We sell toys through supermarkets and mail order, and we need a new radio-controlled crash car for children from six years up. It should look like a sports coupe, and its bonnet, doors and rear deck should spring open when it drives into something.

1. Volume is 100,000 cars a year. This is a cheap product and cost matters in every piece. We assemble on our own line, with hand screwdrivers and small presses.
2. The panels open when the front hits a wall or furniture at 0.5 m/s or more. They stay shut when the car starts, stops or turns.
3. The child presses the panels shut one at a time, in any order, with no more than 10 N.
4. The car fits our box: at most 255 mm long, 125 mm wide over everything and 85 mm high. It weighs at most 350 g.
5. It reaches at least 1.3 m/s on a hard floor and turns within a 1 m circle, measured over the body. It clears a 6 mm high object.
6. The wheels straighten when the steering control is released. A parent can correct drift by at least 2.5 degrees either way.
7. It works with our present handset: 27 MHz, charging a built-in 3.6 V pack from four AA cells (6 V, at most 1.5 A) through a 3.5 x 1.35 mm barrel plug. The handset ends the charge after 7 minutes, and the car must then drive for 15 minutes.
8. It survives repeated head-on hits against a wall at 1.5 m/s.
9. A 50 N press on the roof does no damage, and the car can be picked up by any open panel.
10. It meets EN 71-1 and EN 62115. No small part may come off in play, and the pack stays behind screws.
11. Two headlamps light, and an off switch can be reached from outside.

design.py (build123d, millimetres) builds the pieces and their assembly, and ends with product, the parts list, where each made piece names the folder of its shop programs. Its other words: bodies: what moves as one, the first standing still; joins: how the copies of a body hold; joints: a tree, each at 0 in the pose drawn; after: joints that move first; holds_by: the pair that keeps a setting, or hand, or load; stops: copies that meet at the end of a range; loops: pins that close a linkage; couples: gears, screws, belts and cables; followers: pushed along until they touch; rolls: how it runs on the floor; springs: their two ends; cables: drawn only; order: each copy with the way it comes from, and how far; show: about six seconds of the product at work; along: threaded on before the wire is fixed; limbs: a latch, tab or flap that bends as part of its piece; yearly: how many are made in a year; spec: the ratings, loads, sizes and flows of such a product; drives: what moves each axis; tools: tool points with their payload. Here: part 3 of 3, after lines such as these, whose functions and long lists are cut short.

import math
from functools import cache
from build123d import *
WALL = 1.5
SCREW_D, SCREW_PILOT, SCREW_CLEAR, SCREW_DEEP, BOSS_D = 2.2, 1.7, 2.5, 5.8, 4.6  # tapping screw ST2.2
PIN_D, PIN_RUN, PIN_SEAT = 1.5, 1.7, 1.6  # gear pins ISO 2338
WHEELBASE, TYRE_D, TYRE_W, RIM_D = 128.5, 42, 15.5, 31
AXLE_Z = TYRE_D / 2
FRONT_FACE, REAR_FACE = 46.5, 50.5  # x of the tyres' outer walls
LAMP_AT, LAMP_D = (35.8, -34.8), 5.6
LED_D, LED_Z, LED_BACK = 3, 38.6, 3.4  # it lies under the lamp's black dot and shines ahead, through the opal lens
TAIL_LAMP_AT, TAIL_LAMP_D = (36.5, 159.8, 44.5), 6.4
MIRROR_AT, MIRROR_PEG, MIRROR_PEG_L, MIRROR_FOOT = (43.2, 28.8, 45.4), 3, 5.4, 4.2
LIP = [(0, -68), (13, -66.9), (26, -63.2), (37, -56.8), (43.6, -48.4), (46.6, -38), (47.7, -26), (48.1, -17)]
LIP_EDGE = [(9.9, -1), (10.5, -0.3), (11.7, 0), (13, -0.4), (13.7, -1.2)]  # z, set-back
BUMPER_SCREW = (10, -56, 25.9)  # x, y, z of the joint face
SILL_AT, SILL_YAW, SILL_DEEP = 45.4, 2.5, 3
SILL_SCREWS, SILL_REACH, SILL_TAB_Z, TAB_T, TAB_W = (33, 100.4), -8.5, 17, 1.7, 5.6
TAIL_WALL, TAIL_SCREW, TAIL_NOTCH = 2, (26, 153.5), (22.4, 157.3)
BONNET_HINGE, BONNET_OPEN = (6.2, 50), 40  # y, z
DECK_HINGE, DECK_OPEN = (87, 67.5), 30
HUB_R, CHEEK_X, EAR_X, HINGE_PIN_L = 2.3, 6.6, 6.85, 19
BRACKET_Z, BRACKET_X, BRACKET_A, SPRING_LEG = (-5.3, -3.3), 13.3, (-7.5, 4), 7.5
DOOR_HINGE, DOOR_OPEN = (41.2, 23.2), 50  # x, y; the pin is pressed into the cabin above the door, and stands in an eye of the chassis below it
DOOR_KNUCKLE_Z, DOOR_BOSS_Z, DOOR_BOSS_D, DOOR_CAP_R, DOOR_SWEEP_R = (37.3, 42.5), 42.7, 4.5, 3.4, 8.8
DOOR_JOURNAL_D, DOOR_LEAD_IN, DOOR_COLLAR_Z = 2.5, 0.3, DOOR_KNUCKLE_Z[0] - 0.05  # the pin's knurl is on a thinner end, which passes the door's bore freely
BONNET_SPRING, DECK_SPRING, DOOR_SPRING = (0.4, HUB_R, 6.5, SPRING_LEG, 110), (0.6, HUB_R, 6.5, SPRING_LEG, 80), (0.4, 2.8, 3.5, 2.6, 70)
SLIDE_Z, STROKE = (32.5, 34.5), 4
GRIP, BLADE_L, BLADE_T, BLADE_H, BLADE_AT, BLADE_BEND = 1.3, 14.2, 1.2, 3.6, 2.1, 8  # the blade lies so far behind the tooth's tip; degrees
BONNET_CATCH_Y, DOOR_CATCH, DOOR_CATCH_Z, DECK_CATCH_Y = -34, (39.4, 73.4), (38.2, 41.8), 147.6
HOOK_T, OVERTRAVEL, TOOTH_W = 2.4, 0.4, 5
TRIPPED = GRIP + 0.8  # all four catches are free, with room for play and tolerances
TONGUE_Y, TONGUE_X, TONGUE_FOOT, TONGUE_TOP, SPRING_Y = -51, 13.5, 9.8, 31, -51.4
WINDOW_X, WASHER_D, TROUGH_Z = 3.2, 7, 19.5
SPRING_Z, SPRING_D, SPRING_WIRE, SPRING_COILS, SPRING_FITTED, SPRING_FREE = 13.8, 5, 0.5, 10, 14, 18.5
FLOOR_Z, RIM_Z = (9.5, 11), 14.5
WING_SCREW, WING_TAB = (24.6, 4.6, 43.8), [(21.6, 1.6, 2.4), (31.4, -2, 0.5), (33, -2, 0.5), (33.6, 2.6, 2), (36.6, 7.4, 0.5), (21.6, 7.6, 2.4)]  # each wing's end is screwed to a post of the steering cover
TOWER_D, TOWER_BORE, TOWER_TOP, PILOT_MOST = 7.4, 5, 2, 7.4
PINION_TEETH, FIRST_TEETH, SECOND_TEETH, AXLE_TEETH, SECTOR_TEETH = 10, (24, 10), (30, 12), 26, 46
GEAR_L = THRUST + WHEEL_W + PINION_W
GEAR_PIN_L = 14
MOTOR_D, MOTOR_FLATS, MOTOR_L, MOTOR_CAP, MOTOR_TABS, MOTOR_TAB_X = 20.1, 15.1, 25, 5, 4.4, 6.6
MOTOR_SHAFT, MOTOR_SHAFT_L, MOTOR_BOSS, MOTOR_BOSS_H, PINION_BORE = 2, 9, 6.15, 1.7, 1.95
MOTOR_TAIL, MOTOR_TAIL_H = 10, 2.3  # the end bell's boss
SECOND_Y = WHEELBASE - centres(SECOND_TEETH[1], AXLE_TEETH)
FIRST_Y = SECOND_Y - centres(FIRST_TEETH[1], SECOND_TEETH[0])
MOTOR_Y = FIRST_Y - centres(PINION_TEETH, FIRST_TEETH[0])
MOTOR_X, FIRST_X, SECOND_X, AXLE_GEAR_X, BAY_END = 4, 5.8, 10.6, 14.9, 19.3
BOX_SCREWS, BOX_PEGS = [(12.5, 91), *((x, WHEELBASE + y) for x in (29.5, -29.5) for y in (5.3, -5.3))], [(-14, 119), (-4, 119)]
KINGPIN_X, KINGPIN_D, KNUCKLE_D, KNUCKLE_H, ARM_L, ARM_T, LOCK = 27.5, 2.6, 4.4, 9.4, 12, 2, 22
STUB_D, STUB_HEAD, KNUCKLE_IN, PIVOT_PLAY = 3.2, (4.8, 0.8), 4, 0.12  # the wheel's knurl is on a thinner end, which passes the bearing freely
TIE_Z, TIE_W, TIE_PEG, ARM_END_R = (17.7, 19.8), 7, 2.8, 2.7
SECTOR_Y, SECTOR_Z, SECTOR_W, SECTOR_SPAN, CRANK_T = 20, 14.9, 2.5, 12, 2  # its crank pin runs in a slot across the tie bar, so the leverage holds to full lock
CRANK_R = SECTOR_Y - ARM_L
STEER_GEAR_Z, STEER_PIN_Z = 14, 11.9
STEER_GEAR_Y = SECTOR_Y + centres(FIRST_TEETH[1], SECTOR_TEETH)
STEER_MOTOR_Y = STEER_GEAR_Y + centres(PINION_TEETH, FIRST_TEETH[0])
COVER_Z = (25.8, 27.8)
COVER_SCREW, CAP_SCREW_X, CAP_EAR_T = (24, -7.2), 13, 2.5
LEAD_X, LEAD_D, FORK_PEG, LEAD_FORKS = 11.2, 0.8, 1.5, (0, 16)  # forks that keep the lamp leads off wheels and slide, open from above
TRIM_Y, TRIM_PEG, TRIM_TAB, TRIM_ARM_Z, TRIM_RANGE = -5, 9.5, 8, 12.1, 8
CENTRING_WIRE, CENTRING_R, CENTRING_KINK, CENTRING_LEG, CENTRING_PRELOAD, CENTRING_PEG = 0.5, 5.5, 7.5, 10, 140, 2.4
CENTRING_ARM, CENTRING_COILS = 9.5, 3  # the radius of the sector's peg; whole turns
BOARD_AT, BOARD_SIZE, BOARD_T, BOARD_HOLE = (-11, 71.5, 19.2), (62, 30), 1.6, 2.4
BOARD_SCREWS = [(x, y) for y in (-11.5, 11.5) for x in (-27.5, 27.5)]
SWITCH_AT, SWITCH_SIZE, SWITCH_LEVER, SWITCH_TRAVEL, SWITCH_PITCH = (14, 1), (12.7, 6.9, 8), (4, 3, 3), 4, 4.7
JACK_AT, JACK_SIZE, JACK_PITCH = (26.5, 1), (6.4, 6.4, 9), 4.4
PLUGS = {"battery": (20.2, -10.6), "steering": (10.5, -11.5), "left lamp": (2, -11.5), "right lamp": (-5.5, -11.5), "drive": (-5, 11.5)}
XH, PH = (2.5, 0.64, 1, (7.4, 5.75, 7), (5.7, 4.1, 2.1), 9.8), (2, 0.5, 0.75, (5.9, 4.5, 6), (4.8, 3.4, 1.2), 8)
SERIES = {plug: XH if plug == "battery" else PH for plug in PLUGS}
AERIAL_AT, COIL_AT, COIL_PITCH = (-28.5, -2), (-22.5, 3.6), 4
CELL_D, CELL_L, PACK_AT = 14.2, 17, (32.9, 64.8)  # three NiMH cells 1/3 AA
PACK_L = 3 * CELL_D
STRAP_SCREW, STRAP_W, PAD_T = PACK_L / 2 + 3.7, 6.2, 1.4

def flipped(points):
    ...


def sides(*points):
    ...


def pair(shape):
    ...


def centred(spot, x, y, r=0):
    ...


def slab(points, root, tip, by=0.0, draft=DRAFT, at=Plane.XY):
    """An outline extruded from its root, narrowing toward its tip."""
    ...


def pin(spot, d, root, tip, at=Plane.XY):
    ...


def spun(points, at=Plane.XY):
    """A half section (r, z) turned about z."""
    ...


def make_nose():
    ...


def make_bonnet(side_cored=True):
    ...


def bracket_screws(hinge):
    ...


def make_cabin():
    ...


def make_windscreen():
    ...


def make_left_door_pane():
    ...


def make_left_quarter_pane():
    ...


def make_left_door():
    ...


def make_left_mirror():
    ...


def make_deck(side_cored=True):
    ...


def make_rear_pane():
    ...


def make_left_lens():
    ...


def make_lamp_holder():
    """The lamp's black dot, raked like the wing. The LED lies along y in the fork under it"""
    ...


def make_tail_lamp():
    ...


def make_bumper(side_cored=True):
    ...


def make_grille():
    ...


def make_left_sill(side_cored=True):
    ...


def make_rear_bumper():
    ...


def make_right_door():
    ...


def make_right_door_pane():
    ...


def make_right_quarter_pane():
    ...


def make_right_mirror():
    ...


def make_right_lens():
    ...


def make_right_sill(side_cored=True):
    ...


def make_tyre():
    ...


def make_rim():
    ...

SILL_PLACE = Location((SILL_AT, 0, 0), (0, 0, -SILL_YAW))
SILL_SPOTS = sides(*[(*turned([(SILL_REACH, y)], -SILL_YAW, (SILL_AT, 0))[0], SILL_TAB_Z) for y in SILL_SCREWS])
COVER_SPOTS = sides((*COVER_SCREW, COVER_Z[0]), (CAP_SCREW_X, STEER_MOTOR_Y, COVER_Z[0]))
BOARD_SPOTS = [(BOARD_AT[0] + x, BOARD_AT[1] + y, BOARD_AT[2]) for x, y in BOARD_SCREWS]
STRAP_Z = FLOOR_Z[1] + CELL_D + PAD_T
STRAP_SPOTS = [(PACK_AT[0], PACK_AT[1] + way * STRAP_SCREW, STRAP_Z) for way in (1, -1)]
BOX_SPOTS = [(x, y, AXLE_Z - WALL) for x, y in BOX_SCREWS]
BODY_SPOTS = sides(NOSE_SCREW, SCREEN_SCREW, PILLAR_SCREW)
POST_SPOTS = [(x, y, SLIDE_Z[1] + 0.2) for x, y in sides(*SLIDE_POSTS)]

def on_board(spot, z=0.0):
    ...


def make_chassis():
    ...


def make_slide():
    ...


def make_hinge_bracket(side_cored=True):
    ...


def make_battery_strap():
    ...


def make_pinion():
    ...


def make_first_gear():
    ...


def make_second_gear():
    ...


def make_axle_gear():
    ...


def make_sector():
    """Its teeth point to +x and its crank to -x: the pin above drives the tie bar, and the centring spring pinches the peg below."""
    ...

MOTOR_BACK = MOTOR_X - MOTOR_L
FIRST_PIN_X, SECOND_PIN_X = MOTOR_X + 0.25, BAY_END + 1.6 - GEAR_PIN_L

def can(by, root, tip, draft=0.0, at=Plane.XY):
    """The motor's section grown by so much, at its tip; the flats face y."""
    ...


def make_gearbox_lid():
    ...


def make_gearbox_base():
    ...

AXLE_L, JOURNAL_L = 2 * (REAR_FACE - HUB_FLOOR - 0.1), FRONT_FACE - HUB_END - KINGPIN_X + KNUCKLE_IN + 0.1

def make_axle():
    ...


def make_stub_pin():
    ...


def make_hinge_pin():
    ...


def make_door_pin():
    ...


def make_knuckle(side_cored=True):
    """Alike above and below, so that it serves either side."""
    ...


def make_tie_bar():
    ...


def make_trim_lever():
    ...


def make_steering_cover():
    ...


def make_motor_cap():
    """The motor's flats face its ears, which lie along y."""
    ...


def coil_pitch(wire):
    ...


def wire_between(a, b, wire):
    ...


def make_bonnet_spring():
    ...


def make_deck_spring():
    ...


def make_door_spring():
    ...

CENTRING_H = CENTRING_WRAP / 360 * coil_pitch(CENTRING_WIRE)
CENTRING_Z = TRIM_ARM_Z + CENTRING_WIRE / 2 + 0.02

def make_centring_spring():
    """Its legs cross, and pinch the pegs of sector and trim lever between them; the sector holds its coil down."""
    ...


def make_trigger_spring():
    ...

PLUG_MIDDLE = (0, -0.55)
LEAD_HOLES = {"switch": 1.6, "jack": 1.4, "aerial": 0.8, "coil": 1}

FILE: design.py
def make_receiver_board():
    with BuildPart() as board:
        add(slab(centred((0, 0), *BOARD_SIZE, 1), 0, BOARD_T, draft=0))
        add([pin(spot, BOARD_HOLE, 0, BOARD_T) for spot in BOARD_SCREWS] + [pin(AERIAL_AT, LEAD_HOLES["aerial"], 0, BOARD_T)], mode=Mode.SUBTRACT)
        add([pin((x + way * pitch / 2, y), hole, 0, BOARD_T) for (x, y), (pitch, _, hole, *_) in zip(PLUGS.values(), SERIES.values()) for way in (1, -1)], mode=Mode.SUBTRACT)
        add([pin((COIL_AT[0] + way * COIL_PITCH / 2, COIL_AT[1]), LEAD_HOLES["coil"], 0, BOARD_T) for way in (1, -1)], mode=Mode.SUBTRACT)
        add([pin((SWITCH_AT[0] + way * SWITCH_PITCH, SWITCH_AT[1]), LEAD_HOLES["switch"], 0, BOARD_T) for way in (1, 0, -1)], mode=Mode.SUBTRACT)
        add([pin((JACK_AT[0], JACK_AT[1] + way * JACK_PITCH / 2), LEAD_HOLES["jack"], 0, BOARD_T) for way in (1, -1)], mode=Mode.SUBTRACT)
    return board.part


def block(x, y, z0, z1, at=(0, 0)):
    return slab(centred(at, x, y), z0, z1, draft=0)


def make_socket(series=PH):
    pitch, leg, _, size, pocket, _ = series
    with BuildPart() as socket:
        add(block(*size[:2], 0, size[2], PLUG_MIDDLE))
        add([block(*pocket, size[2], PLUG_MIDDLE), block(2, 2, 2.5, size[2], (0, PLUG_MIDDLE[1] + size[1] / 2))], mode=Mode.SUBTRACT)
        add([block(leg, leg, -3.4, 0, (way * pitch / 2, 0)) for way in (1, -1)])
    return socket.part


def make_plug(series=PH):
    *_, size, pocket, top = series
    with BuildPart() as plug:
        add([block(*pocket, top, PLUG_MIDDLE), block(size[0], pocket[1], top - 1, top, PLUG_MIDDLE)])
        add(block(1.8, 1, 2.8, top, (0, PLUG_MIDDLE[1] + pocket[1] / 2)))  # key
    return plug.part


def make_battery_socket():
    return make_socket(XH)


def make_battery_plug():
    return make_plug(XH)


def make_switch_body():
    length, width, height = SWITCH_SIZE
    with BuildPart() as body:
        add(block(length, width, 0, height))
        add(block(SWITCH_LEVER[0] + SWITCH_TRAVEL + 0.1, SWITCH_LEVER[1] + 0.2, height - 1, height), mode=Mode.SUBTRACT)
        add([block(1.2, 0.4, -3.2, 0, (way * SWITCH_PITCH, 0)) for way in (1, 0, -1)])
    return body.part


def make_switch_lever():
    with BuildPart() as lever:
        add(block(*SWITCH_LEVER[:2], SWITCH_SIZE[2] - 0.95, SWITCH_SIZE[2] + SWITCH_LEVER[2], (-SWITCH_TRAVEL / 2, 0)))
    return lever.part


def make_jack():
    """For a barrel plug 3.5 x 1.35."""
    top = JACK_SIZE[2]
    with BuildPart() as jack:
        add(block(*JACK_SIZE[:2], 0, top))
        add(pin((0, 0), 3.9, 1, top), mode=Mode.SUBTRACT)
        add(pin((0, 0), 1.3, 1, top - 1))
        add([block(1.1, 0.3, -3, 0, (0, way * JACK_PITCH / 2)) for way in (1, -1)])
    return jack.part


def make_battery():
    with BuildPart() as pack:
        add(slab(centred((0, CELL_D / 2), PACK_L, CELL_D, CELL_D / 2 - 0.1), -CELL_L / 2, CELL_L / 2, draft=0, at=Plane.YZ))
        add([block(2, 2.5, CELL_D - 2.6, CELL_D - 2.3, (-CELL_L / 2 - 0.5, y)) for y in (-CELL_D, -CELL_D / 2)])  # solder tags
    return pack.part


def make_pad():
    with BuildPart() as pad:  # drawn squeezed
        add(block(7, 2 * CELL_D, 0, PAD_T))
    return pad.part


def make_motor():
    with BuildPart() as motor:
        add(can(0, 0, MOTOR_CAP - MOTOR_L))
        fillet(motor.faces().sort_by(Axis.Z)[-1].edges(), 0.9)
        add([can(-0.5, MOTOR_CAP - MOTOR_L, -MOTOR_L), pin((0, 0), MOTOR_BOSS, 0, MOTOR_BOSS_H), pin((0, 0), MOTOR_TAIL, -MOTOR_L, -MOTOR_L - MOTOR_TAIL_H)])
        add(pin((0, 0), MOTOR_SHAFT + 0.04, -MOTOR_BOSS_H - 1, MOTOR_BOSS_H), mode=Mode.SUBTRACT)
        add([block(0.4, 2, -MOTOR_L - MOTOR_TABS, -MOTOR_L, spot) for spot in sides((MOTOR_TAB_X, 0))])
    return motor.part


def make_motor_shaft():
    with BuildPart() as shaft:
        add(pin((0, 0), MOTOR_SHAFT, -MOTOR_BOSS_H - 0.9, MOTOR_SHAFT_L))
        chamfer(shaft.edges().group_by(Axis.Z)[-1], 0.2)
    return shaft.part


def make_capacitor():
    """Lies across the motor's terminals."""
    z = -MOTOR_L - MOTOR_TABS + 0.6
    with BuildPart() as disc:
        add(pin((0, 3), 4, z - 1.2, z + 0.6))
        add(pair(wire_between((1, 2.4, z), (MOTOR_TAB_X - 0.2, 0.6, z), 0.5) & block(2 * MOTOR_TAB_X - 0.4, 9, z - 1, z + 1)))
    return disc.part


def make_led():
    with BuildPart() as led:
        add(spun([(0, 0), (1.9, 0), (1.9, 1), (LED_D / 2, 1), (LED_D / 2, 5.2, 1.4), (0, 5.2)]))
        add([block(0.5, 0.5, -4, 0, spot) for spot in sides((1.25, 0))])
    return led.part


def make_gear_pin():
    with BuildPart() as dowel:
        add(pin((0, 0), PIN_D, 0, GEAR_PIN_L))
        chamfer(dowel.edges().filter_by(GeomType.CIRCLE), 0.15)
    return dowel.part


def make_screw(length, washer=False):
    with BuildPart() as screw:
        add(spun([(0, -length), (0.2, -length), (SCREW_D / 2, 1.76 - length), (SCREW_D / 2, 0), (2.1, 0), (2.1, 1.06), (1.4, 1.83), (0, 1.83)]))
        add([block(2.2, 0.5, 0.85, 2), block(0.5, 2.2, 0.85, 2)], mode=Mode.SUBTRACT)
        if washer:
            add(pin((0, 0), WASHER_D, 0, 0.6))
    return screw.part


# ---------------------------------------------------------------- assembly

UP, DOWN, LEFT, RIGHT, AHEAD, BACK = (0, 0, 1), (0, 0, -1), (1, 0, 0), (-1, 0, 0), (0, -1, 0), (0, 1, 0)
HANDS = (1, -1)  # left, right
SHORT_SCREW, LONG_SCREW = 6.5, 9.5
DOOR_SPRING_Z, COVER_T = DOOR_KNUCKLE_Z[1] + 1.02, COVER_Z[1] - COVER_Z[0]


def place(at, z=UP, x=None):
    return Location(Plane(at, x or (BACK if z[0] else LEFT), z))


def raised(spots, by):
    return [(x, y, z + by) for x, y, z in spots]


def on_shaft(x, y):
    return place((x, y, AXLE_Z), LEFT)


def on_steering(y, z):
    return place((0, y, z), DOWN, AHEAD)


WHEELS = [place((way * x, y, AXLE_Z), (way, 0, 0), (0, 0, -way)) for x, y in ((FRONT_FACE, 0), (REAR_FACE, WHEELBASE)) for way in HANDS]
MOTORS = [on_shaft(MOTOR_X, MOTOR_Y), on_steering(STEER_MOTOR_Y, COVER_Z[1])]
PINIONS = [on_shaft(FIRST_X + 0.1, MOTOR_Y), on_steering(STEER_MOTOR_Y, STEER_GEAR_Z + GEAR_L + 0.8)]
GEAR_PINS = [on_shaft(FIRST_PIN_X, FIRST_Y), on_shaft(SECOND_PIN_X, SECOND_Y), Pos(0, STEER_GEAR_Y, STEER_PIN_Z), Pos(0, SECTOR_Y, STEER_PIN_Z)]
LAMPS = [Pos(x, y, LED_Z) for x, y in sides(LAMP_AT)]
PACK_SOCKET, *SOCKETS = [Pos(on_board(spot, BOARD_T)) for spot in PLUGS.values()]
BRACKET_SPOTS = raised(bracket_screws(BONNET_HINGE) + bracket_screws(DECK_HINGE), BRACKET_Z[0] - BRACKET_Z[1])

if __name__ == "__main__":
    tyre, rim, knuckle, stub_pin, door_pin = make_tyre(), make_rim(), make_knuckle(), make_stub_pin(), make_door_pin()
    motor, motor_shaft, capacitor, pinion, first_gear = make_motor(), make_motor_shaft(), make_capacitor(), make_pinion(), make_first_gear()
    lamp_holder, led, tail_lamp, socket, plug = make_lamp_holder(), make_led(), make_tail_lamp(), make_socket(), make_plug()
    bracket, door_spring, hinge_pin, gear_pin = make_hinge_bracket(), make_door_spring(), make_hinge_pin(), make_gear_pin()
    screw, long_screw, washer_screw = make_screw(SHORT_SCREW), make_screw(LONG_SCREW), make_screw(SHORT_SCREW, washer=True)
    assembly = Compound(children=[
        Pos() * make_chassis(),  # Chassis-1
        Pos() * make_nose(),  # Nose-1
        Pos() * make_bonnet(),  # Bonnet-1
        Pos() * make_cabin(),  # Cabin-1
        Pos() * make_deck(),  # Deck-1
        Pos() * make_left_door(),  # Left door-1
        Pos() * make_right_door(),  # Right door-1
        Pos() * make_windscreen(),  # Windscreen-1
        Pos() * make_rear_pane(),  # Rear pane-1
        Pos() * make_left_door_pane(),  # Left door pane-1
        Pos() * make_right_door_pane(),  # Right door pane-1
        Pos() * make_left_quarter_pane(),  # Left quarter pane-1
        Pos() * make_right_quarter_pane(),  # Right quarter pane-1
        Pos() * make_left_lens(),  # Left lens-1
        Pos() * make_right_lens(),  # Right lens-1
        Pos(MIRROR_AT) * make_left_mirror(),  # Left mirror-1
        Pos(*flipped([MIRROR_AT])) * make_right_mirror(),  # Right mirror-1
        Pos() * make_bumper(),  # Bumper-1
        Pos() * make_grille(),  # Grille-1
        Pos() * make_rear_bumper(),  # Rear bumper-1
        SILL_PLACE * make_left_sill(),  # Left sill-1
        Location((-SILL_AT, 0, 0), (0, 0, SILL_YAW)) * make_right_sill(),  # Right sill-1
        *[spot * lamp_holder for spot in LAMPS],  # Lamp holder
        *[spot * place((0, LED_BACK, 0), AHEAD) * led for spot in LAMPS],  # LED
        *[place(spot, BACK) * tail_lamp for spot in sides(TAIL_LAMP_AT)],  # Tail lamp
        *[spot * tyre for spot in WHEELS],  # Tyre
        *[spot * rim for spot in WHEELS],  # Rim
        Pos() * make_slide(),  # Slide-1
        place((0, SPRING_Y, SPRING_Z), BACK) * make_trigger_spring(),  # Trigger spring-1
        place((0, *BONNET_HINGE), UP, RIGHT) * bracket,  # Hinge bracket-1
        place((0, *DECK_HINGE)) * bracket,  # Hinge bracket-2
        *[place((HINGE_PIN_L / 2, *hinge), RIGHT) * hinge_pin for hinge in (BONNET_HINGE, DECK_HINGE)],  # Hinge pin
        place((0, *BONNET_HINGE), LEFT) * make_bonnet_spring(),  # Bonnet spring-1
        place((0, *DECK_HINGE), LEFT) * make_deck_spring(),  # Deck spring-1
        *[place((x, y, DOOR_SPRING_Z), UP, RIGHT) * door_spring for x, y in sides(DOOR_HINGE)],  # Door spring
        *[Pos(x, y, DOOR_COLLAR_Z) * door_pin for x, y in sides(DOOR_HINGE)],  # Door pin
        Pos(0, 0, AXLE_Z) * make_gearbox_base(),  # Gearbox base-1
        Pos(0, 0, AXLE_Z) * make_gearbox_lid(),  # Gearbox lid-1
        MOTORS[0] * motor,  # Drive motor-1
        MOTORS[0] * motor_shaft,  # Drive motor shaft-1
        MOTORS[1] * motor,  # Steering motor-1
        MOTORS[1] * motor_shaft,  # Steering motor shaft-1
        *[spot * capacitor for spot in MOTORS],  # Capacitor
        *[spot * pinion for spot in PINIONS],  # Pinion
        *[spot * gear_pin for spot in GEAR_PINS],  # Gear pin
        on_shaft(FIRST_X, FIRST_Y) * first_gear,  # First gear-1
        on_steering(STEER_GEAR_Y, STEER_GEAR_Z + GEAR_L) * first_gear,  # First gear-2
        on_shaft(SECOND_X, SECOND_Y) * make_second_gear(),  # Second gear-1
        on_shaft(AXLE_GEAR_X, WHEELBASE) * make_axle_gear(),  # Axle gear-1
        on_shaft(-AXLE_L / 2, WHEELBASE) * make_axle(),  # Axle-1
        *[place((way * KINGPIN_X, 0, AXLE_Z), (0, 0, way), (way, 0, 0)) * knuckle for way in HANDS],  # Knuckle
        *[place((way * (KINGPIN_X - KNUCKLE_IN - 0.1), 0, AXLE_Z), (way, 0, 0)) * stub_pin for way in HANDS],  # Stub pin
        Pos(0, ARM_L, 0) * make_tie_bar(),  # Tie bar-1
        place((0, SECTOR_Y, SECTOR_Z), UP, BACK) * make_sector(),  # Sector-1
        Pos(0, TRIM_Y, 0) * make_trim_lever(),  # Trim lever-1
        place((0, SECTOR_Y, CENTRING_Z), UP, RIGHT) * make_centring_spring(),  # Centring spring-1
        Pos() * make_steering_cover(),  # Steering cover-1
        place((0, STEER_MOTOR_Y, COVER_Z[1]), UP, BACK) * make_motor_cap(),  # Motor cap-1
        Pos(BOARD_AT) * make_receiver_board(),  # Receiver board-1
        PACK_SOCKET * make_battery_socket(),  # Battery socket-1
        PACK_SOCKET * make_battery_plug(),  # Battery plug-1
        *[spot * socket for spot in SOCKETS],  # Socket
        *[spot * plug for spot in SOCKETS],  # Plug
        place(on_board(SWITCH_AT), DOWN) * make_switch_body(),  # Switch-1
        place(on_board(SWITCH_AT), DOWN) * make_switch_lever(),  # Switch lever-1
        place(on_board(JACK_AT), DOWN) * make_jack(),  # Charging jack-1
        Pos(*PACK_AT, FLOOR_Z[1]) * make_battery(),  # Battery-1
        Pos(*PACK_AT, STRAP_Z - PAD_T) * make_pad(),  # Foam pad-1
        Pos(*PACK_AT, STRAP_Z) * make_battery_strap(),  # Battery strap-1
        *[place(spot, DOWN) * screw for spot in raised(BODY_SPOTS, -TOWER_TOP)],  # Body screw
        *[place(spot, DOWN) * screw for spot in BRACKET_SPOTS],  # Bracket screw
        *[place(spot) * screw for spot in raised(SILL_SPOTS, TAB_T)],  # Sill screw
        *[place((x, y, RIM_Z - WALL), DOWN) * screw for x, y in sides(TAIL_SCREW)],  # Tail screw
        *[place(spot, DOWN) * screw for spot in raised(sides(BUMPER_SCREW), -TAB_T)],  # Bumper screw
        *[place(spot) * screw for spot in raised(COVER_SPOTS[:2], COVER_T)],  # Cover screw
        *[place(spot) * screw for spot in raised(sides(WING_SCREW), TAB_T)],  # Wing screw
        *[place(spot) * screw for spot in raised(BOARD_SPOTS, BOARD_T)],  # Board screw
        *[place(spot) * screw for spot in raised(STRAP_SPOTS, WALL)],  # Strap screw
        place((0, TRIM_Y, FLOOR_Z[0]), DOWN) * screw,  # Trim screw-1
        *[place(spot) * long_screw for spot in raised(COVER_SPOTS[2:], COVER_T + CAP_EAR_T)],  # Cap screw
        *[place(spot) * long_screw for spot in raised(BOX_SPOTS, 2 * WALL)],  # Gearbox screw
        *[place(spot) * washer_screw for spot in POST_SPOTS],  # Slide screw
    ])


# ---------------------------------------------------------------- product

YELLOW, BLACK, WHITE = "#ffe21a plastic", "black plastic", "white plastic"
MADE = {("ABS", YELLOW): "Chassis, Nose, Bonnet, Cabin, Deck, Left door, Right door, Left mirror, Right mirror, Bumper, Rear bumper, Left sill, Right sill",
        ("ABS", BLACK): "Windscreen, Rear pane, Left door pane, Right door pane, Left quarter pane, Right quarter pane, Grille, Rim, Lamp holder, Hinge bracket, "
                        "Steering cover, Motor cap, Battery strap, Gearbox base, Gearbox lid",
        ("PS", WHITE): "Left lens, Right lens",  # opal: the LED behind lights all of it
        ("PS", "#e8500f plastic"): "Tail lamp",
        ("TPE", "black rubber"): "Tyre",
        ("acetal (POM)", WHITE): "Pinion, Second gear, Sector",
        ("acetal (POM)", BLACK): "Slide, Knuckle, Tie bar, Trim lever",
        ("PA6", WHITE): "First gear, Axle gear",
        ("cold-heading steel C10C", "zinc steel"): "Axle, Stub pin, Hinge pin, Door pin",
        ("spring steel", "steel"): "Trigger spring, Bonnet spring, Deck spring, Door spring, Centring spring",
        ("FR4", "green plastic"): "Receiver board"}
WINDINGS = {"Drive": (13000, 0.0007, 0.0037), "Steering": (6500, 0.0005, 0.0024)}  # rpm without load; N m rated and stalled
STAGE_YIELD = 0.92
CONNECTOR, PACK_CONNECTOR, SWITCH = "JST PH 2-way plug and socket, 2 A", "JST XH 2-way plug and socket, 3 A", "slide switch SPDT, 3 A"
DRIVE_STAGES = [AXLE_TEETH / SECOND_TEETH[1], SECOND_TEETH[0] / FIRST_TEETH[1], FIRST_TEETH[0] / PINION_TEETH]
STEERING_STAGES = [SECTOR_TEETH / FIRST_TEETH[1], FIRST_TEETH[0] / PINION_TEETH]
TRIGGER = ["Slide-1", "Bumper-1", "Grille-1", "Bumper screw-1", "Bumper screw-2"]
LAMP_WAY = [(12.6, STEER_MOTOR_Y + 1, 34.5), (LEAD_X, 26, 30.5), *((LEAD_X, y, 29.5) for y in LEAD_FORKS[::-1]), (12, -9, 36), (19, -16, 40), (28, -21.5, 40.5), (34, -24, 39.5)]
PACK_TAGS = [(PACK_AT[0] - CELL_L / 2 - 1, PACK_AT[1] - y, FLOOR_Z[1] + CELL_D - 2.3) for y in (CELL_D, CELL_D / 2)]
SIDES = ((1, "left", 1), (2, "right", -1))
PANELS = {"left door": DOOR_OPEN, "bonnet": BONNET_OPEN, "right door": DOOR_OPEN, "deck": DECK_OPEN}


def copies(name, count, first=1):
    return [f"{name}-{k}" for k in range(first, first + count)]


def hinge(name, at, axis, on="frame", **more):
    return {"name": name, "type": "hinge", "on": on, "moves": name, "at": at, "axis": axis, **more}


def panel(name, at, axis, opening):
    # The trigger is back only for an instant: an open panel stays open on its spring, and one pressed shut bends its own catch aside
    return hinge(name, at, axis, range=[0, opening], after={"trigger": TRIPPED}, holds_by=[f"{name.capitalize()}-1", f"{name} catch"])


def catch(name, x, y, top, way=1):
    ends = sorted(way * a for a in (x - BLADE_L + 0.2, x + TOOTH_W / 2 + 0.2))
    return {"name": f"{name} catch", "of": "Slide-1", "box": [[ends[0], y - 0.1, top - BLADE_H - 0.1], [ends[1], y + BLADE_AT + BLADE_T + 0.2, top + 0.1]],
            "at": (way * (x - BLADE_L + 0.2), y + BLADE_AT + BLADE_T / 2, top), "axis": (0, 0, way), "range": [0, BLADE_BEND]}


def drive(joint, motor, stages):
    rpm, rated, stalled = WINDINGS[motor]
    gain = math.prod(stage * STAGE_YIELD for stage in stages)
    return {"joint": joint, "by": [f"{motor} motor-1", f"{motor} motor shaft-1"], "rated": round(rated * gain, 4), "peak": round(stalled * gain, 4),
            "speed": round(6 * rpm * (1 - rated / stalled) / math.prod(stages))}


def leg_tips(spot, spring):
    """Of a hairpin spring: the leg on its -x side, then that on its +x side."""
    wire, radius, turns, leg, _ = spring
    return [tuple((spot * Pos(way * (radius - wire / 2), -leg, -way * turns * coil_pitch(wire) / 2)).position) for way in (-1, 1)]


def sprung(copy, body, fixed, moving):
    return {"copy": copy, "from": ["frame", fixed], "to": [body, moving]}


def cable(d, colour, start, leaves, way, end, arrives):
    spots = [Vector(p) for p in (start, *way, end)]
    headings = [leaves, *(tuple(((b - a).normalized() + (c - b).normalized()).normalized()) for a, b, c in zip(spots, spots[1:], spots[2:])), arrives]
    return {"d": d, "finish": f"{colour} plastic", "through": [["frame", tuple(spot), heading] for spot, heading in zip(spots, headings)]}


def lead(plug, pole, d, colour, way, end, arrives):
    (x, y), (pitch, *_, top) = PLUGS[plug], SERIES[plug]
    return cable(d, colour, on_board((x + pole * pitch / 2, y), BOARD_T + top), UP, way, end, arrives)


def lamp_leads(plug, hand, first):
    """Laid in from above through the slide's window, into the steering cover's forks, and over the slide's front end to the nose."""
    way = first + [(hand * x, y, z) for x, y, z in LAMP_WAY]
    return [lead(plug, pole, LEAD_D, colour, [(x + pole * 0.45, y + pole * hand * 0.4, z) for x, y, z in way],
                 (hand * LAMP_AT[0] + pole * 1.25, LAMP_AT[1] + LED_BACK + 4, LED_Z), AHEAD) for pole, colour in ((-1, "red"), (1, "black"))]


def put(names, way=None, travel=None, **more):
    return {"put": [names] if isinstance(names, str) else names, **({"from": way, "travel": travel} if way else {}), **more}


def group(name, *steps):
    return {"group": name, "steps": list(steps)}


def wheel(k):
    return group(f"wheel {k}", put(f"Rim-{k}"), put(f"Tyre-{k}", LEFT if k % 2 else RIGHT, 20))


def lid_group(name, k, *fitted):
    return group(name, put(f"{name.capitalize()}-1"), *fitted, put(f"{name.capitalize()} spring-1", DOWN, 25),
                 put(f"Hinge bracket-{k}", BACK if k == 1 else AHEAD, 20), put(f"Hinge pin-{k}", LEFT, 22))


product = {
    "name": "Radio-controlled crash coupe",
    "yearly": 100000,
    "pieces": {
        **{name: {"folder": name.lower().replace(" ", "_"), "material": material, "finish": finish} for (material, finish), names in MADE.items() for name in names.split(", ")},
        **{f"{name} screw": {"bought": f"TAPPING {SCREW_D}x{SHORT_SCREW}"} for name in ("Body", "Bracket", "Sill", "Tail", "Bumper", "Cover", "Wing", "Board", "Strap", "Trim")},
        **{f"{name} screw": {"bought": f"TAPPING {SCREW_D}x{LONG_SCREW}"} for name in ("Cap", "Gearbox")},
        "Slide screw": {"bought": f"washer-head tapping screw ST{SCREW_D}x{SHORT_SCREW}", "material": "steel", "finish": "zinc steel", "grams": 0.45,
                        "threads": [{"male": True, "d": SCREW_D, "pitch": -0.8, "from": [0, 0, 0], "to": [0, 0, -SHORT_SCREW]}]},
        "Gear pin": {"bought": f"ISO2338 {PIN_D}x{GEAR_PIN_L}"},
        "LED": {"bought": "white LED 3 mm, 3 V 20 mA", "material": "epoxy", "finish": "clear", "grams": 0.15},
        **{f"{use} {part}": {"bought": f"small brushed DC motor 130, 3.6 V, {rpm} rpm, with knurled shaft", "material": "steel", "finish": "zinc steel", "grams": grams}
           for use, (rpm, _, _) in WINDINGS.items() for part, grams in (("motor", 16.6), ("motor shaft", 0.3))},
        "Capacitor": {"bought": "ceramic disc capacitor 100 nF 50 V", "material": "ceramic", "finish": "#c8782a plastic", "grams": 0.1},
        **{name: {"bought": CONNECTOR, "material": "PA6", "finish": WHITE, "grams": 0.15} for name in ("Socket", "Plug")},
        **{name: {"bought": PACK_CONNECTOR, "material": "PA6", "finish": WHITE, "grams": 0.3} for name in ("Battery socket", "Battery plug")},
        "Switch": {"bought": SWITCH, "material": "steel", "finish": "zinc steel", "grams": 1.2},
        "Switch lever": {"bought": SWITCH, "material": "PA6", "finish": BLACK, "grams": 0.1},
        "Charging jack": {"bought": "DC barrel jack 3.5 x 1.35, upright, 2 A", "material": "PA6", "finish": BLACK, "grams": 0.6},
        "Battery": {"bought": "NiMH battery pack 3.6 V 300 mAh, three high-rate cells 1/3 AA with tags and a 50 C thermal cut-out", "material": "steel", "finish": "green plastic", "grams": 21},
        "Foam pad": {"bought": "self-adhesive foam pad 2 mm", "material": "foam", "finish": "black rubber", "grams": 0.05}},
    "bodies": {
        "frame": ["Chassis-1"],
        "trigger": TRIGGER,
        "bonnet": ["Bonnet-1"],
        "deck": ["Deck-1", "Rear pane-1", *copies("Tail lamp", 2)],
        **{f"{side} door": [f"{side.title()} {piece}-1" for piece in ("door", "door pane", "mirror")] for _, side, _ in SIDES},
        "rear axle": ["Axle-1", "Axle gear-1", *copies("Rim", 2, 3), *copies("Tyre", 2, 3)],
        "second gear": ["Second gear-1"], "first gear": ["First gear-1"], "drive rotor": ["Drive motor shaft-1", "Pinion-1"],
        "steering": ["Knuckle-1"], "right knuckle": ["Knuckle-2"], "tie bar": ["Tie bar-1"], "sector": ["Sector-1"],
        "steering gear": ["First gear-2"], "steering rotor": ["Steering motor shaft-1", "Pinion-2"],
        **{f"{side} front wheel": [f"Rim-{k}", f"Tyre-{k}", f"Stub pin-{k}"] for k, side, _ in SIDES},
        "trim": ["Trim lever-1", "Trim screw-1"],
        "switch": ["Switch lever-1"]},
    "joins": [
        ["Windscreen-1", "Cabin-1", "glue"], ["Rear pane-1", "Deck-1", "glue"], ["Grille-1", "Bumper-1", "glue"], ["Foam pad-1", "Battery strap-1", "glue"],
        *[join for k, side, _ in SIDES for Side in [side.title()] for join in (
            [f"{Side} quarter pane-1", "Cabin-1", "glue"], [f"{Side} door pane-1", f"{Side} door-1", "glue"], [f"{Side} mirror-1", f"{Side} door-1", "glue"],
            [f"{Side} lens-1", "Nose-1", "glue"], [f"Lamp holder-{k}", "Nose-1", "glue"], [f"LED-{k}", f"Lamp holder-{k}", "glue"], [f"Tail lamp-{k}", "Deck-1", "glue"],
            [f"Door pin-{k}", "Cabin-1", "press"], [f"Hinge pin-{k}", f"Hinge bracket-{k}", "press"],
            [f"Stub pin-{k}", f"Rim-{k}", "press"], ["Axle-1", f"Rim-{k + 2}", "press"])],
        ["Axle-1", "Axle gear-1", "press"],
        *[join for k, use in enumerate(WINDINGS, 1) for join in ([f"Pinion-{k}", f"{use} motor shaft-1", "press"], [f"Capacitor-{k}", f"{use} motor-1", "solder"])],
        *[[tyre, rim, "press"] for tyre, rim in zip(copies("Tyre", 4), copies("Rim", 4))],  # stretched over the rim's bead by hand
        *[[part, "Receiver board-1", "solder"] for part in ("Battery socket-1", *copies("Socket", len(SOCKETS)), "Switch-1", "Charging jack-1")]],
    "joints": [
        hinge("rear axle", (0, WHEELBASE, AXLE_Z), LEFT),
        hinge("second gear", (SECOND_X, SECOND_Y, AXLE_Z), LEFT),
        hinge("first gear", (FIRST_X, FIRST_Y, AXLE_Z), LEFT),
        hinge("drive rotor", (MOTOR_X, MOTOR_Y, AXLE_Z), LEFT),
        hinge("steering", (KINGPIN_X, 0, AXLE_Z), UP, range=[-LOCK, LOCK]),
        hinge("right knuckle", (-KINGPIN_X, 0, AXLE_Z), UP),
        hinge("tie bar", (KINGPIN_X, ARM_L, AXLE_Z), UP, "steering"),
        hinge("sector", (0, SECTOR_Y, SECTOR_Z), UP),
        hinge("steering gear", (0, STEER_GEAR_Y, STEER_GEAR_Z), UP),
        hinge("steering rotor", (0, STEER_MOTOR_Y, COVER_Z[1]), UP),
        hinge("left front wheel", (KINGPIN_X, 0, AXLE_Z), LEFT, "steering"),
        hinge("right front wheel", (-KINGPIN_X, 0, AXLE_Z), LEFT, "right knuckle"),
        hinge("trim", (0, TRIM_Y, FLOOR_Z[1]), UP, range=[-TRIM_RANGE, TRIM_RANGE], holds_by=["Trim screw-1", "Chassis-1"]),  # the screw is slackened half a turn to set it
        {"name": "trigger", "type": "slide", "on": "frame", "moves": "trigger", "at": (0, SPRING_Y, SLIDE_Z[0]), "axis": BACK, "range": [0, STROKE],
         "after": {"deck": DECK_OPEN}},  # it starts with the deck shut, and past TRIPPED itself throws it open
        panel("bonnet", (0, *BONNET_HINGE), RIGHT, BONNET_OPEN),
        panel("deck", (0, *DECK_HINGE), LEFT, DECK_OPEN),
        *[panel(f"{side} door", (way * DOOR_HINGE[0], DOOR_HINGE[1], DOOR_BOSS_Z), (0, 0, -way), DOOR_OPEN) for _, side, way in SIDES],
        {"name": "switch", "type": "slide", "on": "frame", "moves": "switch", "at": on_board(SWITCH_AT, -SWITCH_SIZE[2]), "axis": LEFT, "range": [0, SWITCH_TRAVEL],
         "holds_by": ["Switch lever-1", "Switch-1"]}],
    "limbs": [catch("bonnet", 0, BONNET_CATCH_Y, SLIDE_Z[1]), catch("deck", 0, DECK_CATCH_Y, SLIDE_Z[1]),
              *[catch(f"{side} door", *DOOR_CATCH, DOOR_CATCH_Z[1], way) for _, side, way in SIDES]],
    "followers": [{"joint": f"{name} catch", "between": ["Slide-1", f"{name.capitalize()}-1"], "toward": -1} for name in PANELS],
    "stops": [
        *[{"joint": "trigger", "at": end, "between": ["Slide-1", "Chassis-1"]} for end in (0, STROKE)],  # hit on a corner, the bumper's own web meets the chassis too
        *[{"joint": "steering", "at": end, "between": ["Tie bar-1", "Chassis-1"]} for end in (-LOCK, LOCK)],
        {"joint": "bonnet", "at": BONNET_OPEN, "between": ["Bonnet-1", "Cabin-1"]},
        {"joint": "deck", "at": DECK_OPEN, "between": ["Deck-1", "Cabin-1"]},
        *[{"joint": f"{side} door", "at": DOOR_OPEN, "between": [f"{side.title()} door-1", "Cabin-1"]} for _, side, _ in SIDES]],
    "loops": [
        {"between": ["tie bar", "right knuckle"], "at": (-KINGPIN_X, ARM_L, AXLE_Z), "axis": UP},
        {"between": ["tie bar", "sector"], "type": "slot", "at": (0, ARM_L, sum(TIE_Z) / 2), "axis": UP, "along": BACK}],
    "couples": [{"follows": follows, "drive": driver, "ratio": -ratio, "between": gears} for (follows, driver, gears), ratio in zip((
        ("second gear", "rear axle", ["Second gear-1", "Axle gear-1"]),
        ("first gear", "second gear", ["First gear-1", "Second gear-1"]),
        ("drive rotor", "first gear", ["Pinion-1", "First gear-1"]),
        ("steering gear", "sector", ["First gear-2", "Sector-1"]),
        ("steering rotor", "steering gear", ["Pinion-2", "First gear-2"])), DRIVE_STAGES + STEERING_STAGES)],
    "rolls": {"along": AHEAD, "wheels": [["left front wheel", "Tyre-1"], ["right front wheel", "Tyre-2"], ["rear axle", "Tyre-3"]], "driven_by": "rear axle"},
    "drives": [drive("rear axle", "Drive", DRIVE_STAGES), drive("steering", "Steering", [*STEERING_STAGES, ARM_L / CRANK_R])],
    "tools": [{"on": "Bumper-1", "at": (*LIP[0], LIP_EDGE[2][0]), "payload_kg": 0}],
    "springs": [
        {"copy": "Trigger spring-1", "from": ["trigger", (0, SPRING_Y, SPRING_Z)], "to": ["frame", (0, SPRING_Y + SPRING_FITTED, SPRING_Z)]},
        sprung("Bonnet spring-1", "bonnet", *leg_tips(place((0, *BONNET_HINGE), LEFT), BONNET_SPRING)[::-1]),
        sprung("Deck spring-1", "deck", *leg_tips(place((0, *DECK_HINGE), LEFT), DECK_SPRING)),
        *[sprung(f"Door spring-{k}", f"{side} door", *leg_tips(place((way * DOOR_HINGE[0], DOOR_HINGE[1], DOOR_SPRING_Z), UP, RIGHT), DOOR_SPRING)[::-way]) for k, side, way in SIDES],
        {"copy": "Centring spring-1",  # both legs bear on both pegs: either way the sector carries one along and the trim lever holds the other
         "from": ["trim", (CENTRING_PEG / 2, TRIM_Y + TRIM_PEG, CENTRING_Z + CENTRING_H / 2)], "to": ["sector", (-CENTRING_PEG / 2, SECTOR_Y - CENTRING_ARM, CENTRING_Z + CENTRING_H / 2)]}],
    # Rail 3.6 V, 3 A at most: NiMH pack > battery leads > plug J1 > fuse F1 > switch SW1 > both bridges, and through the filter R3, C13 > receiver and decoder U1. The switch is the only isolator.
    # Charge 6 V, 1.3 A: handset > jack J6 > diode D1 > resistor R12 > switch SW1 in its off position > fuse F1 > pack, whose cut-out opens when it is full and warms.
    # Drive motor, 0.35 A on the level, 0.5 A rated and 1.8 A stalled: bridge Q2 to Q5 > resettable fuse F2, which cuts a stall off in a second > plug J5 > red and black leads.
    # Steering motor, 0.65 A held at full lock: bridge Q6 to Q9 > plug J2 > yellow and white leads.
    # Headlamps, 10 mA each: resistors R1 and R2 > plugs J3 and J4 > lamp leads. Aerial, 27 MHz: pad J7 > green wire, whose far end is looped round a sill screw
    "cables": [
        lead("battery", -1, 1, "red", [(9.2, 56.5, 34.5), (14, 52.8, 31), (20.5, 51, 26.5)], PACK_TAGS[0], DOWN),
        lead("battery", 1, 1, "black", [(13, 60.2, 34), (17, 58.8, 30.5), (21.6, 57.9, 26.5)], PACK_TAGS[1], DOWN),
        lead("steering", -1, 1, "yellow", [(-1.5, 59.5, 50), (-0.5, 54, 61.5)], (0, STEER_MOTOR_Y + MOTOR_TAB_X, COVER_Z[1] + MOTOR_L + MOTOR_TABS), DOWN),
        lead("steering", 1, 1, "white", [(1.5, 61, 52), (2, 54, 63.5), (1, 41, 62)], (0, STEER_MOTOR_Y - MOTOR_TAB_X, COVER_Z[1] + MOTOR_L + MOTOR_TABS), DOWN),
        lead("drive", 1, 1, "red", [(-17.5, 85.5, 31.4), (-25, 88, 29), (-29.5, 92.5, 23.5)], (MOTOR_BACK - MOTOR_TABS, MOTOR_Y - MOTOR_TAB_X, AXLE_Z), LEFT),
        lead("drive", -1, 1, "black", [(-19.5, 83.6, 31.4), (-28, 87, 30), (-31, 96, 27), (-29.5, 104.5, 22.5)], (MOTOR_BACK - MOTOR_TABS, MOTOR_Y + MOTOR_TAB_X, AXLE_Z), LEFT),
        *lamp_leads("left lamp", 1, [(-6.5, 58, 34.5), (3, 57, 36.5), (11, 53, 36.5)]),
        *lamp_leads("right lamp", -1, [(-15, 56, 34)]),
        cable(1, "green", on_board(AERIAL_AT, BOARD_T), UP, [(-40.5, 66.5, 26), (-41, 58, 24), (-35, 52, 19.5), (-22, 51, 18.6), (0, 51, 18.4), (15, 49.5, 18.6), (20.5, 45.5, 24), (25.5, 42.6, 30.6), (33, 42.6, 31.4), (38.6, 40, 26.5)],
              (SILL_SPOTS[0][0], SILL_SPOTS[0][1] + 2, SILL_TAB_Z + TAB_T + 0.6), AHEAD)],

    "order": [  # the leads are soldered to motors, pack and LEDs before these go in
        *[wheel(k) for k in (1, 2, 3, 4)],
        *[group(f"{side} stub axle", put(f"@wheel {k}"), put(f"Knuckle-{k}", (-way, 0, 0), 15), put(f"Stub pin-{k}", (-way, 0, 0), 25)) for k, side, way in SIDES],
        group("drive motor", put(["Drive motor-1", "Drive motor shaft-1"]), put("Pinion-1", LEFT, 12), put("Capacitor-1", RIGHT, 8)),
        group("steering motor", put(["Steering motor-1", "Steering motor shaft-1"]), put("Pinion-2", DOWN, 12)),
        group("axle", put("Axle-1"), put("Axle gear-1", RIGHT, 75)),
        group("gear train", put("@drive motor"),
              put("First gear-1", LEFT, 15), put("Gear pin-1", LEFT, 20), put("Second gear-1", LEFT, 15), put("Gear pin-2", LEFT, 20), put("@axle", BACK, 20)),
        group("drive unit", put("Gearbox base-1"), put("@gear train", UP, 25), put("Gearbox lid-1", UP, 25), put("@wheel 3", LEFT, 20), put("@wheel 4", RIGHT, 20)),
        group("receiver", put("Receiver board-1"), put(["Battery socket-1", *copies("Socket", len(SOCKETS))], UP, 10), put(["Switch-1", "Switch lever-1"], DOWN, 10), put("Charging jack-1", DOWN, 10)),
        group("strap", put("Battery strap-1"), put("Foam pad-1", DOWN, 5)),
        group("trigger", put("Bumper-1"), put("Grille-1", BACK, 40), put("Slide-1", BACK, 40), put(copies("Bumper screw", 2), DOWN, 25), put("Trigger spring-1", BACK, 15)),
        group("nose", put("Nose-1"), put(copies("Lamp holder", 2), DOWN, 20), put(copies("LED", 2), DOWN, 20), put(["Left lens-1", "Right lens-1"], UP, 20)),
        lid_group("bonnet", 1),
        lid_group("deck", 2, put("Rear pane-1", UP, 20), put(copies("Tail lamp", 2), BACK, 12)),
        *[group(f"{side} door", put(f"{side.title()} door-1"), put(f"{side.title()} door pane-1", UP, 25), put(f"{side.title()} mirror-1", UP, 25)) for _, side, _ in SIDES],
        group("cabin", put("Cabin-1"), put(["Windscreen-1", "Left quarter pane-1", "Right quarter pane-1"], UP, 30), put("@bonnet", DOWN, 30), put("@deck", DOWN, 45),
              put(copies("Bracket screw", 4), DOWN, 40), put(copies("Door spring", 2), DOWN, 15), put("@left door", DOWN, 40), put("@right door", DOWN, 40), put(copies("Door pin", 2), DOWN, 15)),
        put("Chassis-1"),
        put("Trim lever-1", UP, 25), put("Trim screw-1", DOWN, 10), put("Centring spring-1", UP, 25),
        put(copies("Gear pin", 2, 3), UP, 25), put("Sector-1", UP, 25), put("First gear-2", UP, 25), put("Tie bar-1", UP, 25),
        *[put(f"@{side} stub axle", path=[[0, 0, 4], [0, -1.5, 0], [0, 0, 45]]) for _, side, _ in SIDES],
        put("Steering cover-1", UP, 40), put(copies("Cover screw", 2), UP, 15),
        put("@steering motor", UP, 40), put("Motor cap-1", UP, 40), put(copies("Cap screw", 2), UP, 40), put("Capacitor-2", UP, 10),
        put("@drive unit", UP, 50), put(copies("Gearbox screw", len(BOX_SCREWS)), UP, 25),
        put("@receiver", UP, 45), put(copies("Board screw", 4), UP, 20),
        put("Battery-1", UP, 40), put("@strap", UP, 35), put(copies("Strap screw", 2), UP, 20), put(["Battery plug-1", "Plug-1", "Plug-4"], UP, 15),
        put("Rear bumper-1", BACK, 25), put(copies("Tail screw", 2), DOWN, 12),
        put(["Left sill-1", "Right sill-1"], UP, 45), put(copies("Sill screw", 4), UP, 30),
        put("@trigger", path=[[0, -0.04, 0], [0, 0, 2.5], [0, SPRING_FITTED - SPRING_FREE, 0], [0, 0, 50]]),  # its spring enters the trough slack, and is pressed home with the slide
        put(copies("Slide screw", 4), UP, 15),
        put("@nose", UP, 40), put(copies("Wing screw", 2), UP, 15), put(["Plug-2", "Plug-3"], UP, 15),
        put("@cabin", UP, 50),
        put(copies("Body screw", 6), DOWN, 50)],
    "show": [
        {"light": True, "seconds": 0.3},
        {"move": {"rear axle": 240, "steering": LOCK}, "seconds": 0.8},
        {"move": {"rear axle": 480, "steering": -LOCK}, "seconds": 1},
        {"move": {"rear axle": 900, "steering": 0}, "seconds": 1},
        {"move": {"trigger": TRIPPED}, "seconds": 0.1},
        {"move": {"trigger": STROKE, **PANELS}, "seconds": 0.5},
        {"move": {"rear axle": 780, "trigger": 0}, "seconds": 1.1},
        *[{"move": {name: angle}, "seconds": 0.2} for name in PANELS for angle in (4, 0)]],
    "spec": {"size": [230, None, None], "grams": 290, "volts": 3.6, "run_hours": 0.25,
             "loads": [{"joint": "trigger", "newtons": 700}]},  # a wall at 1.5 m/s: this blow comes only at the end stop, where web, tongue and floor bear in line; the stroke itself takes 6 N
}
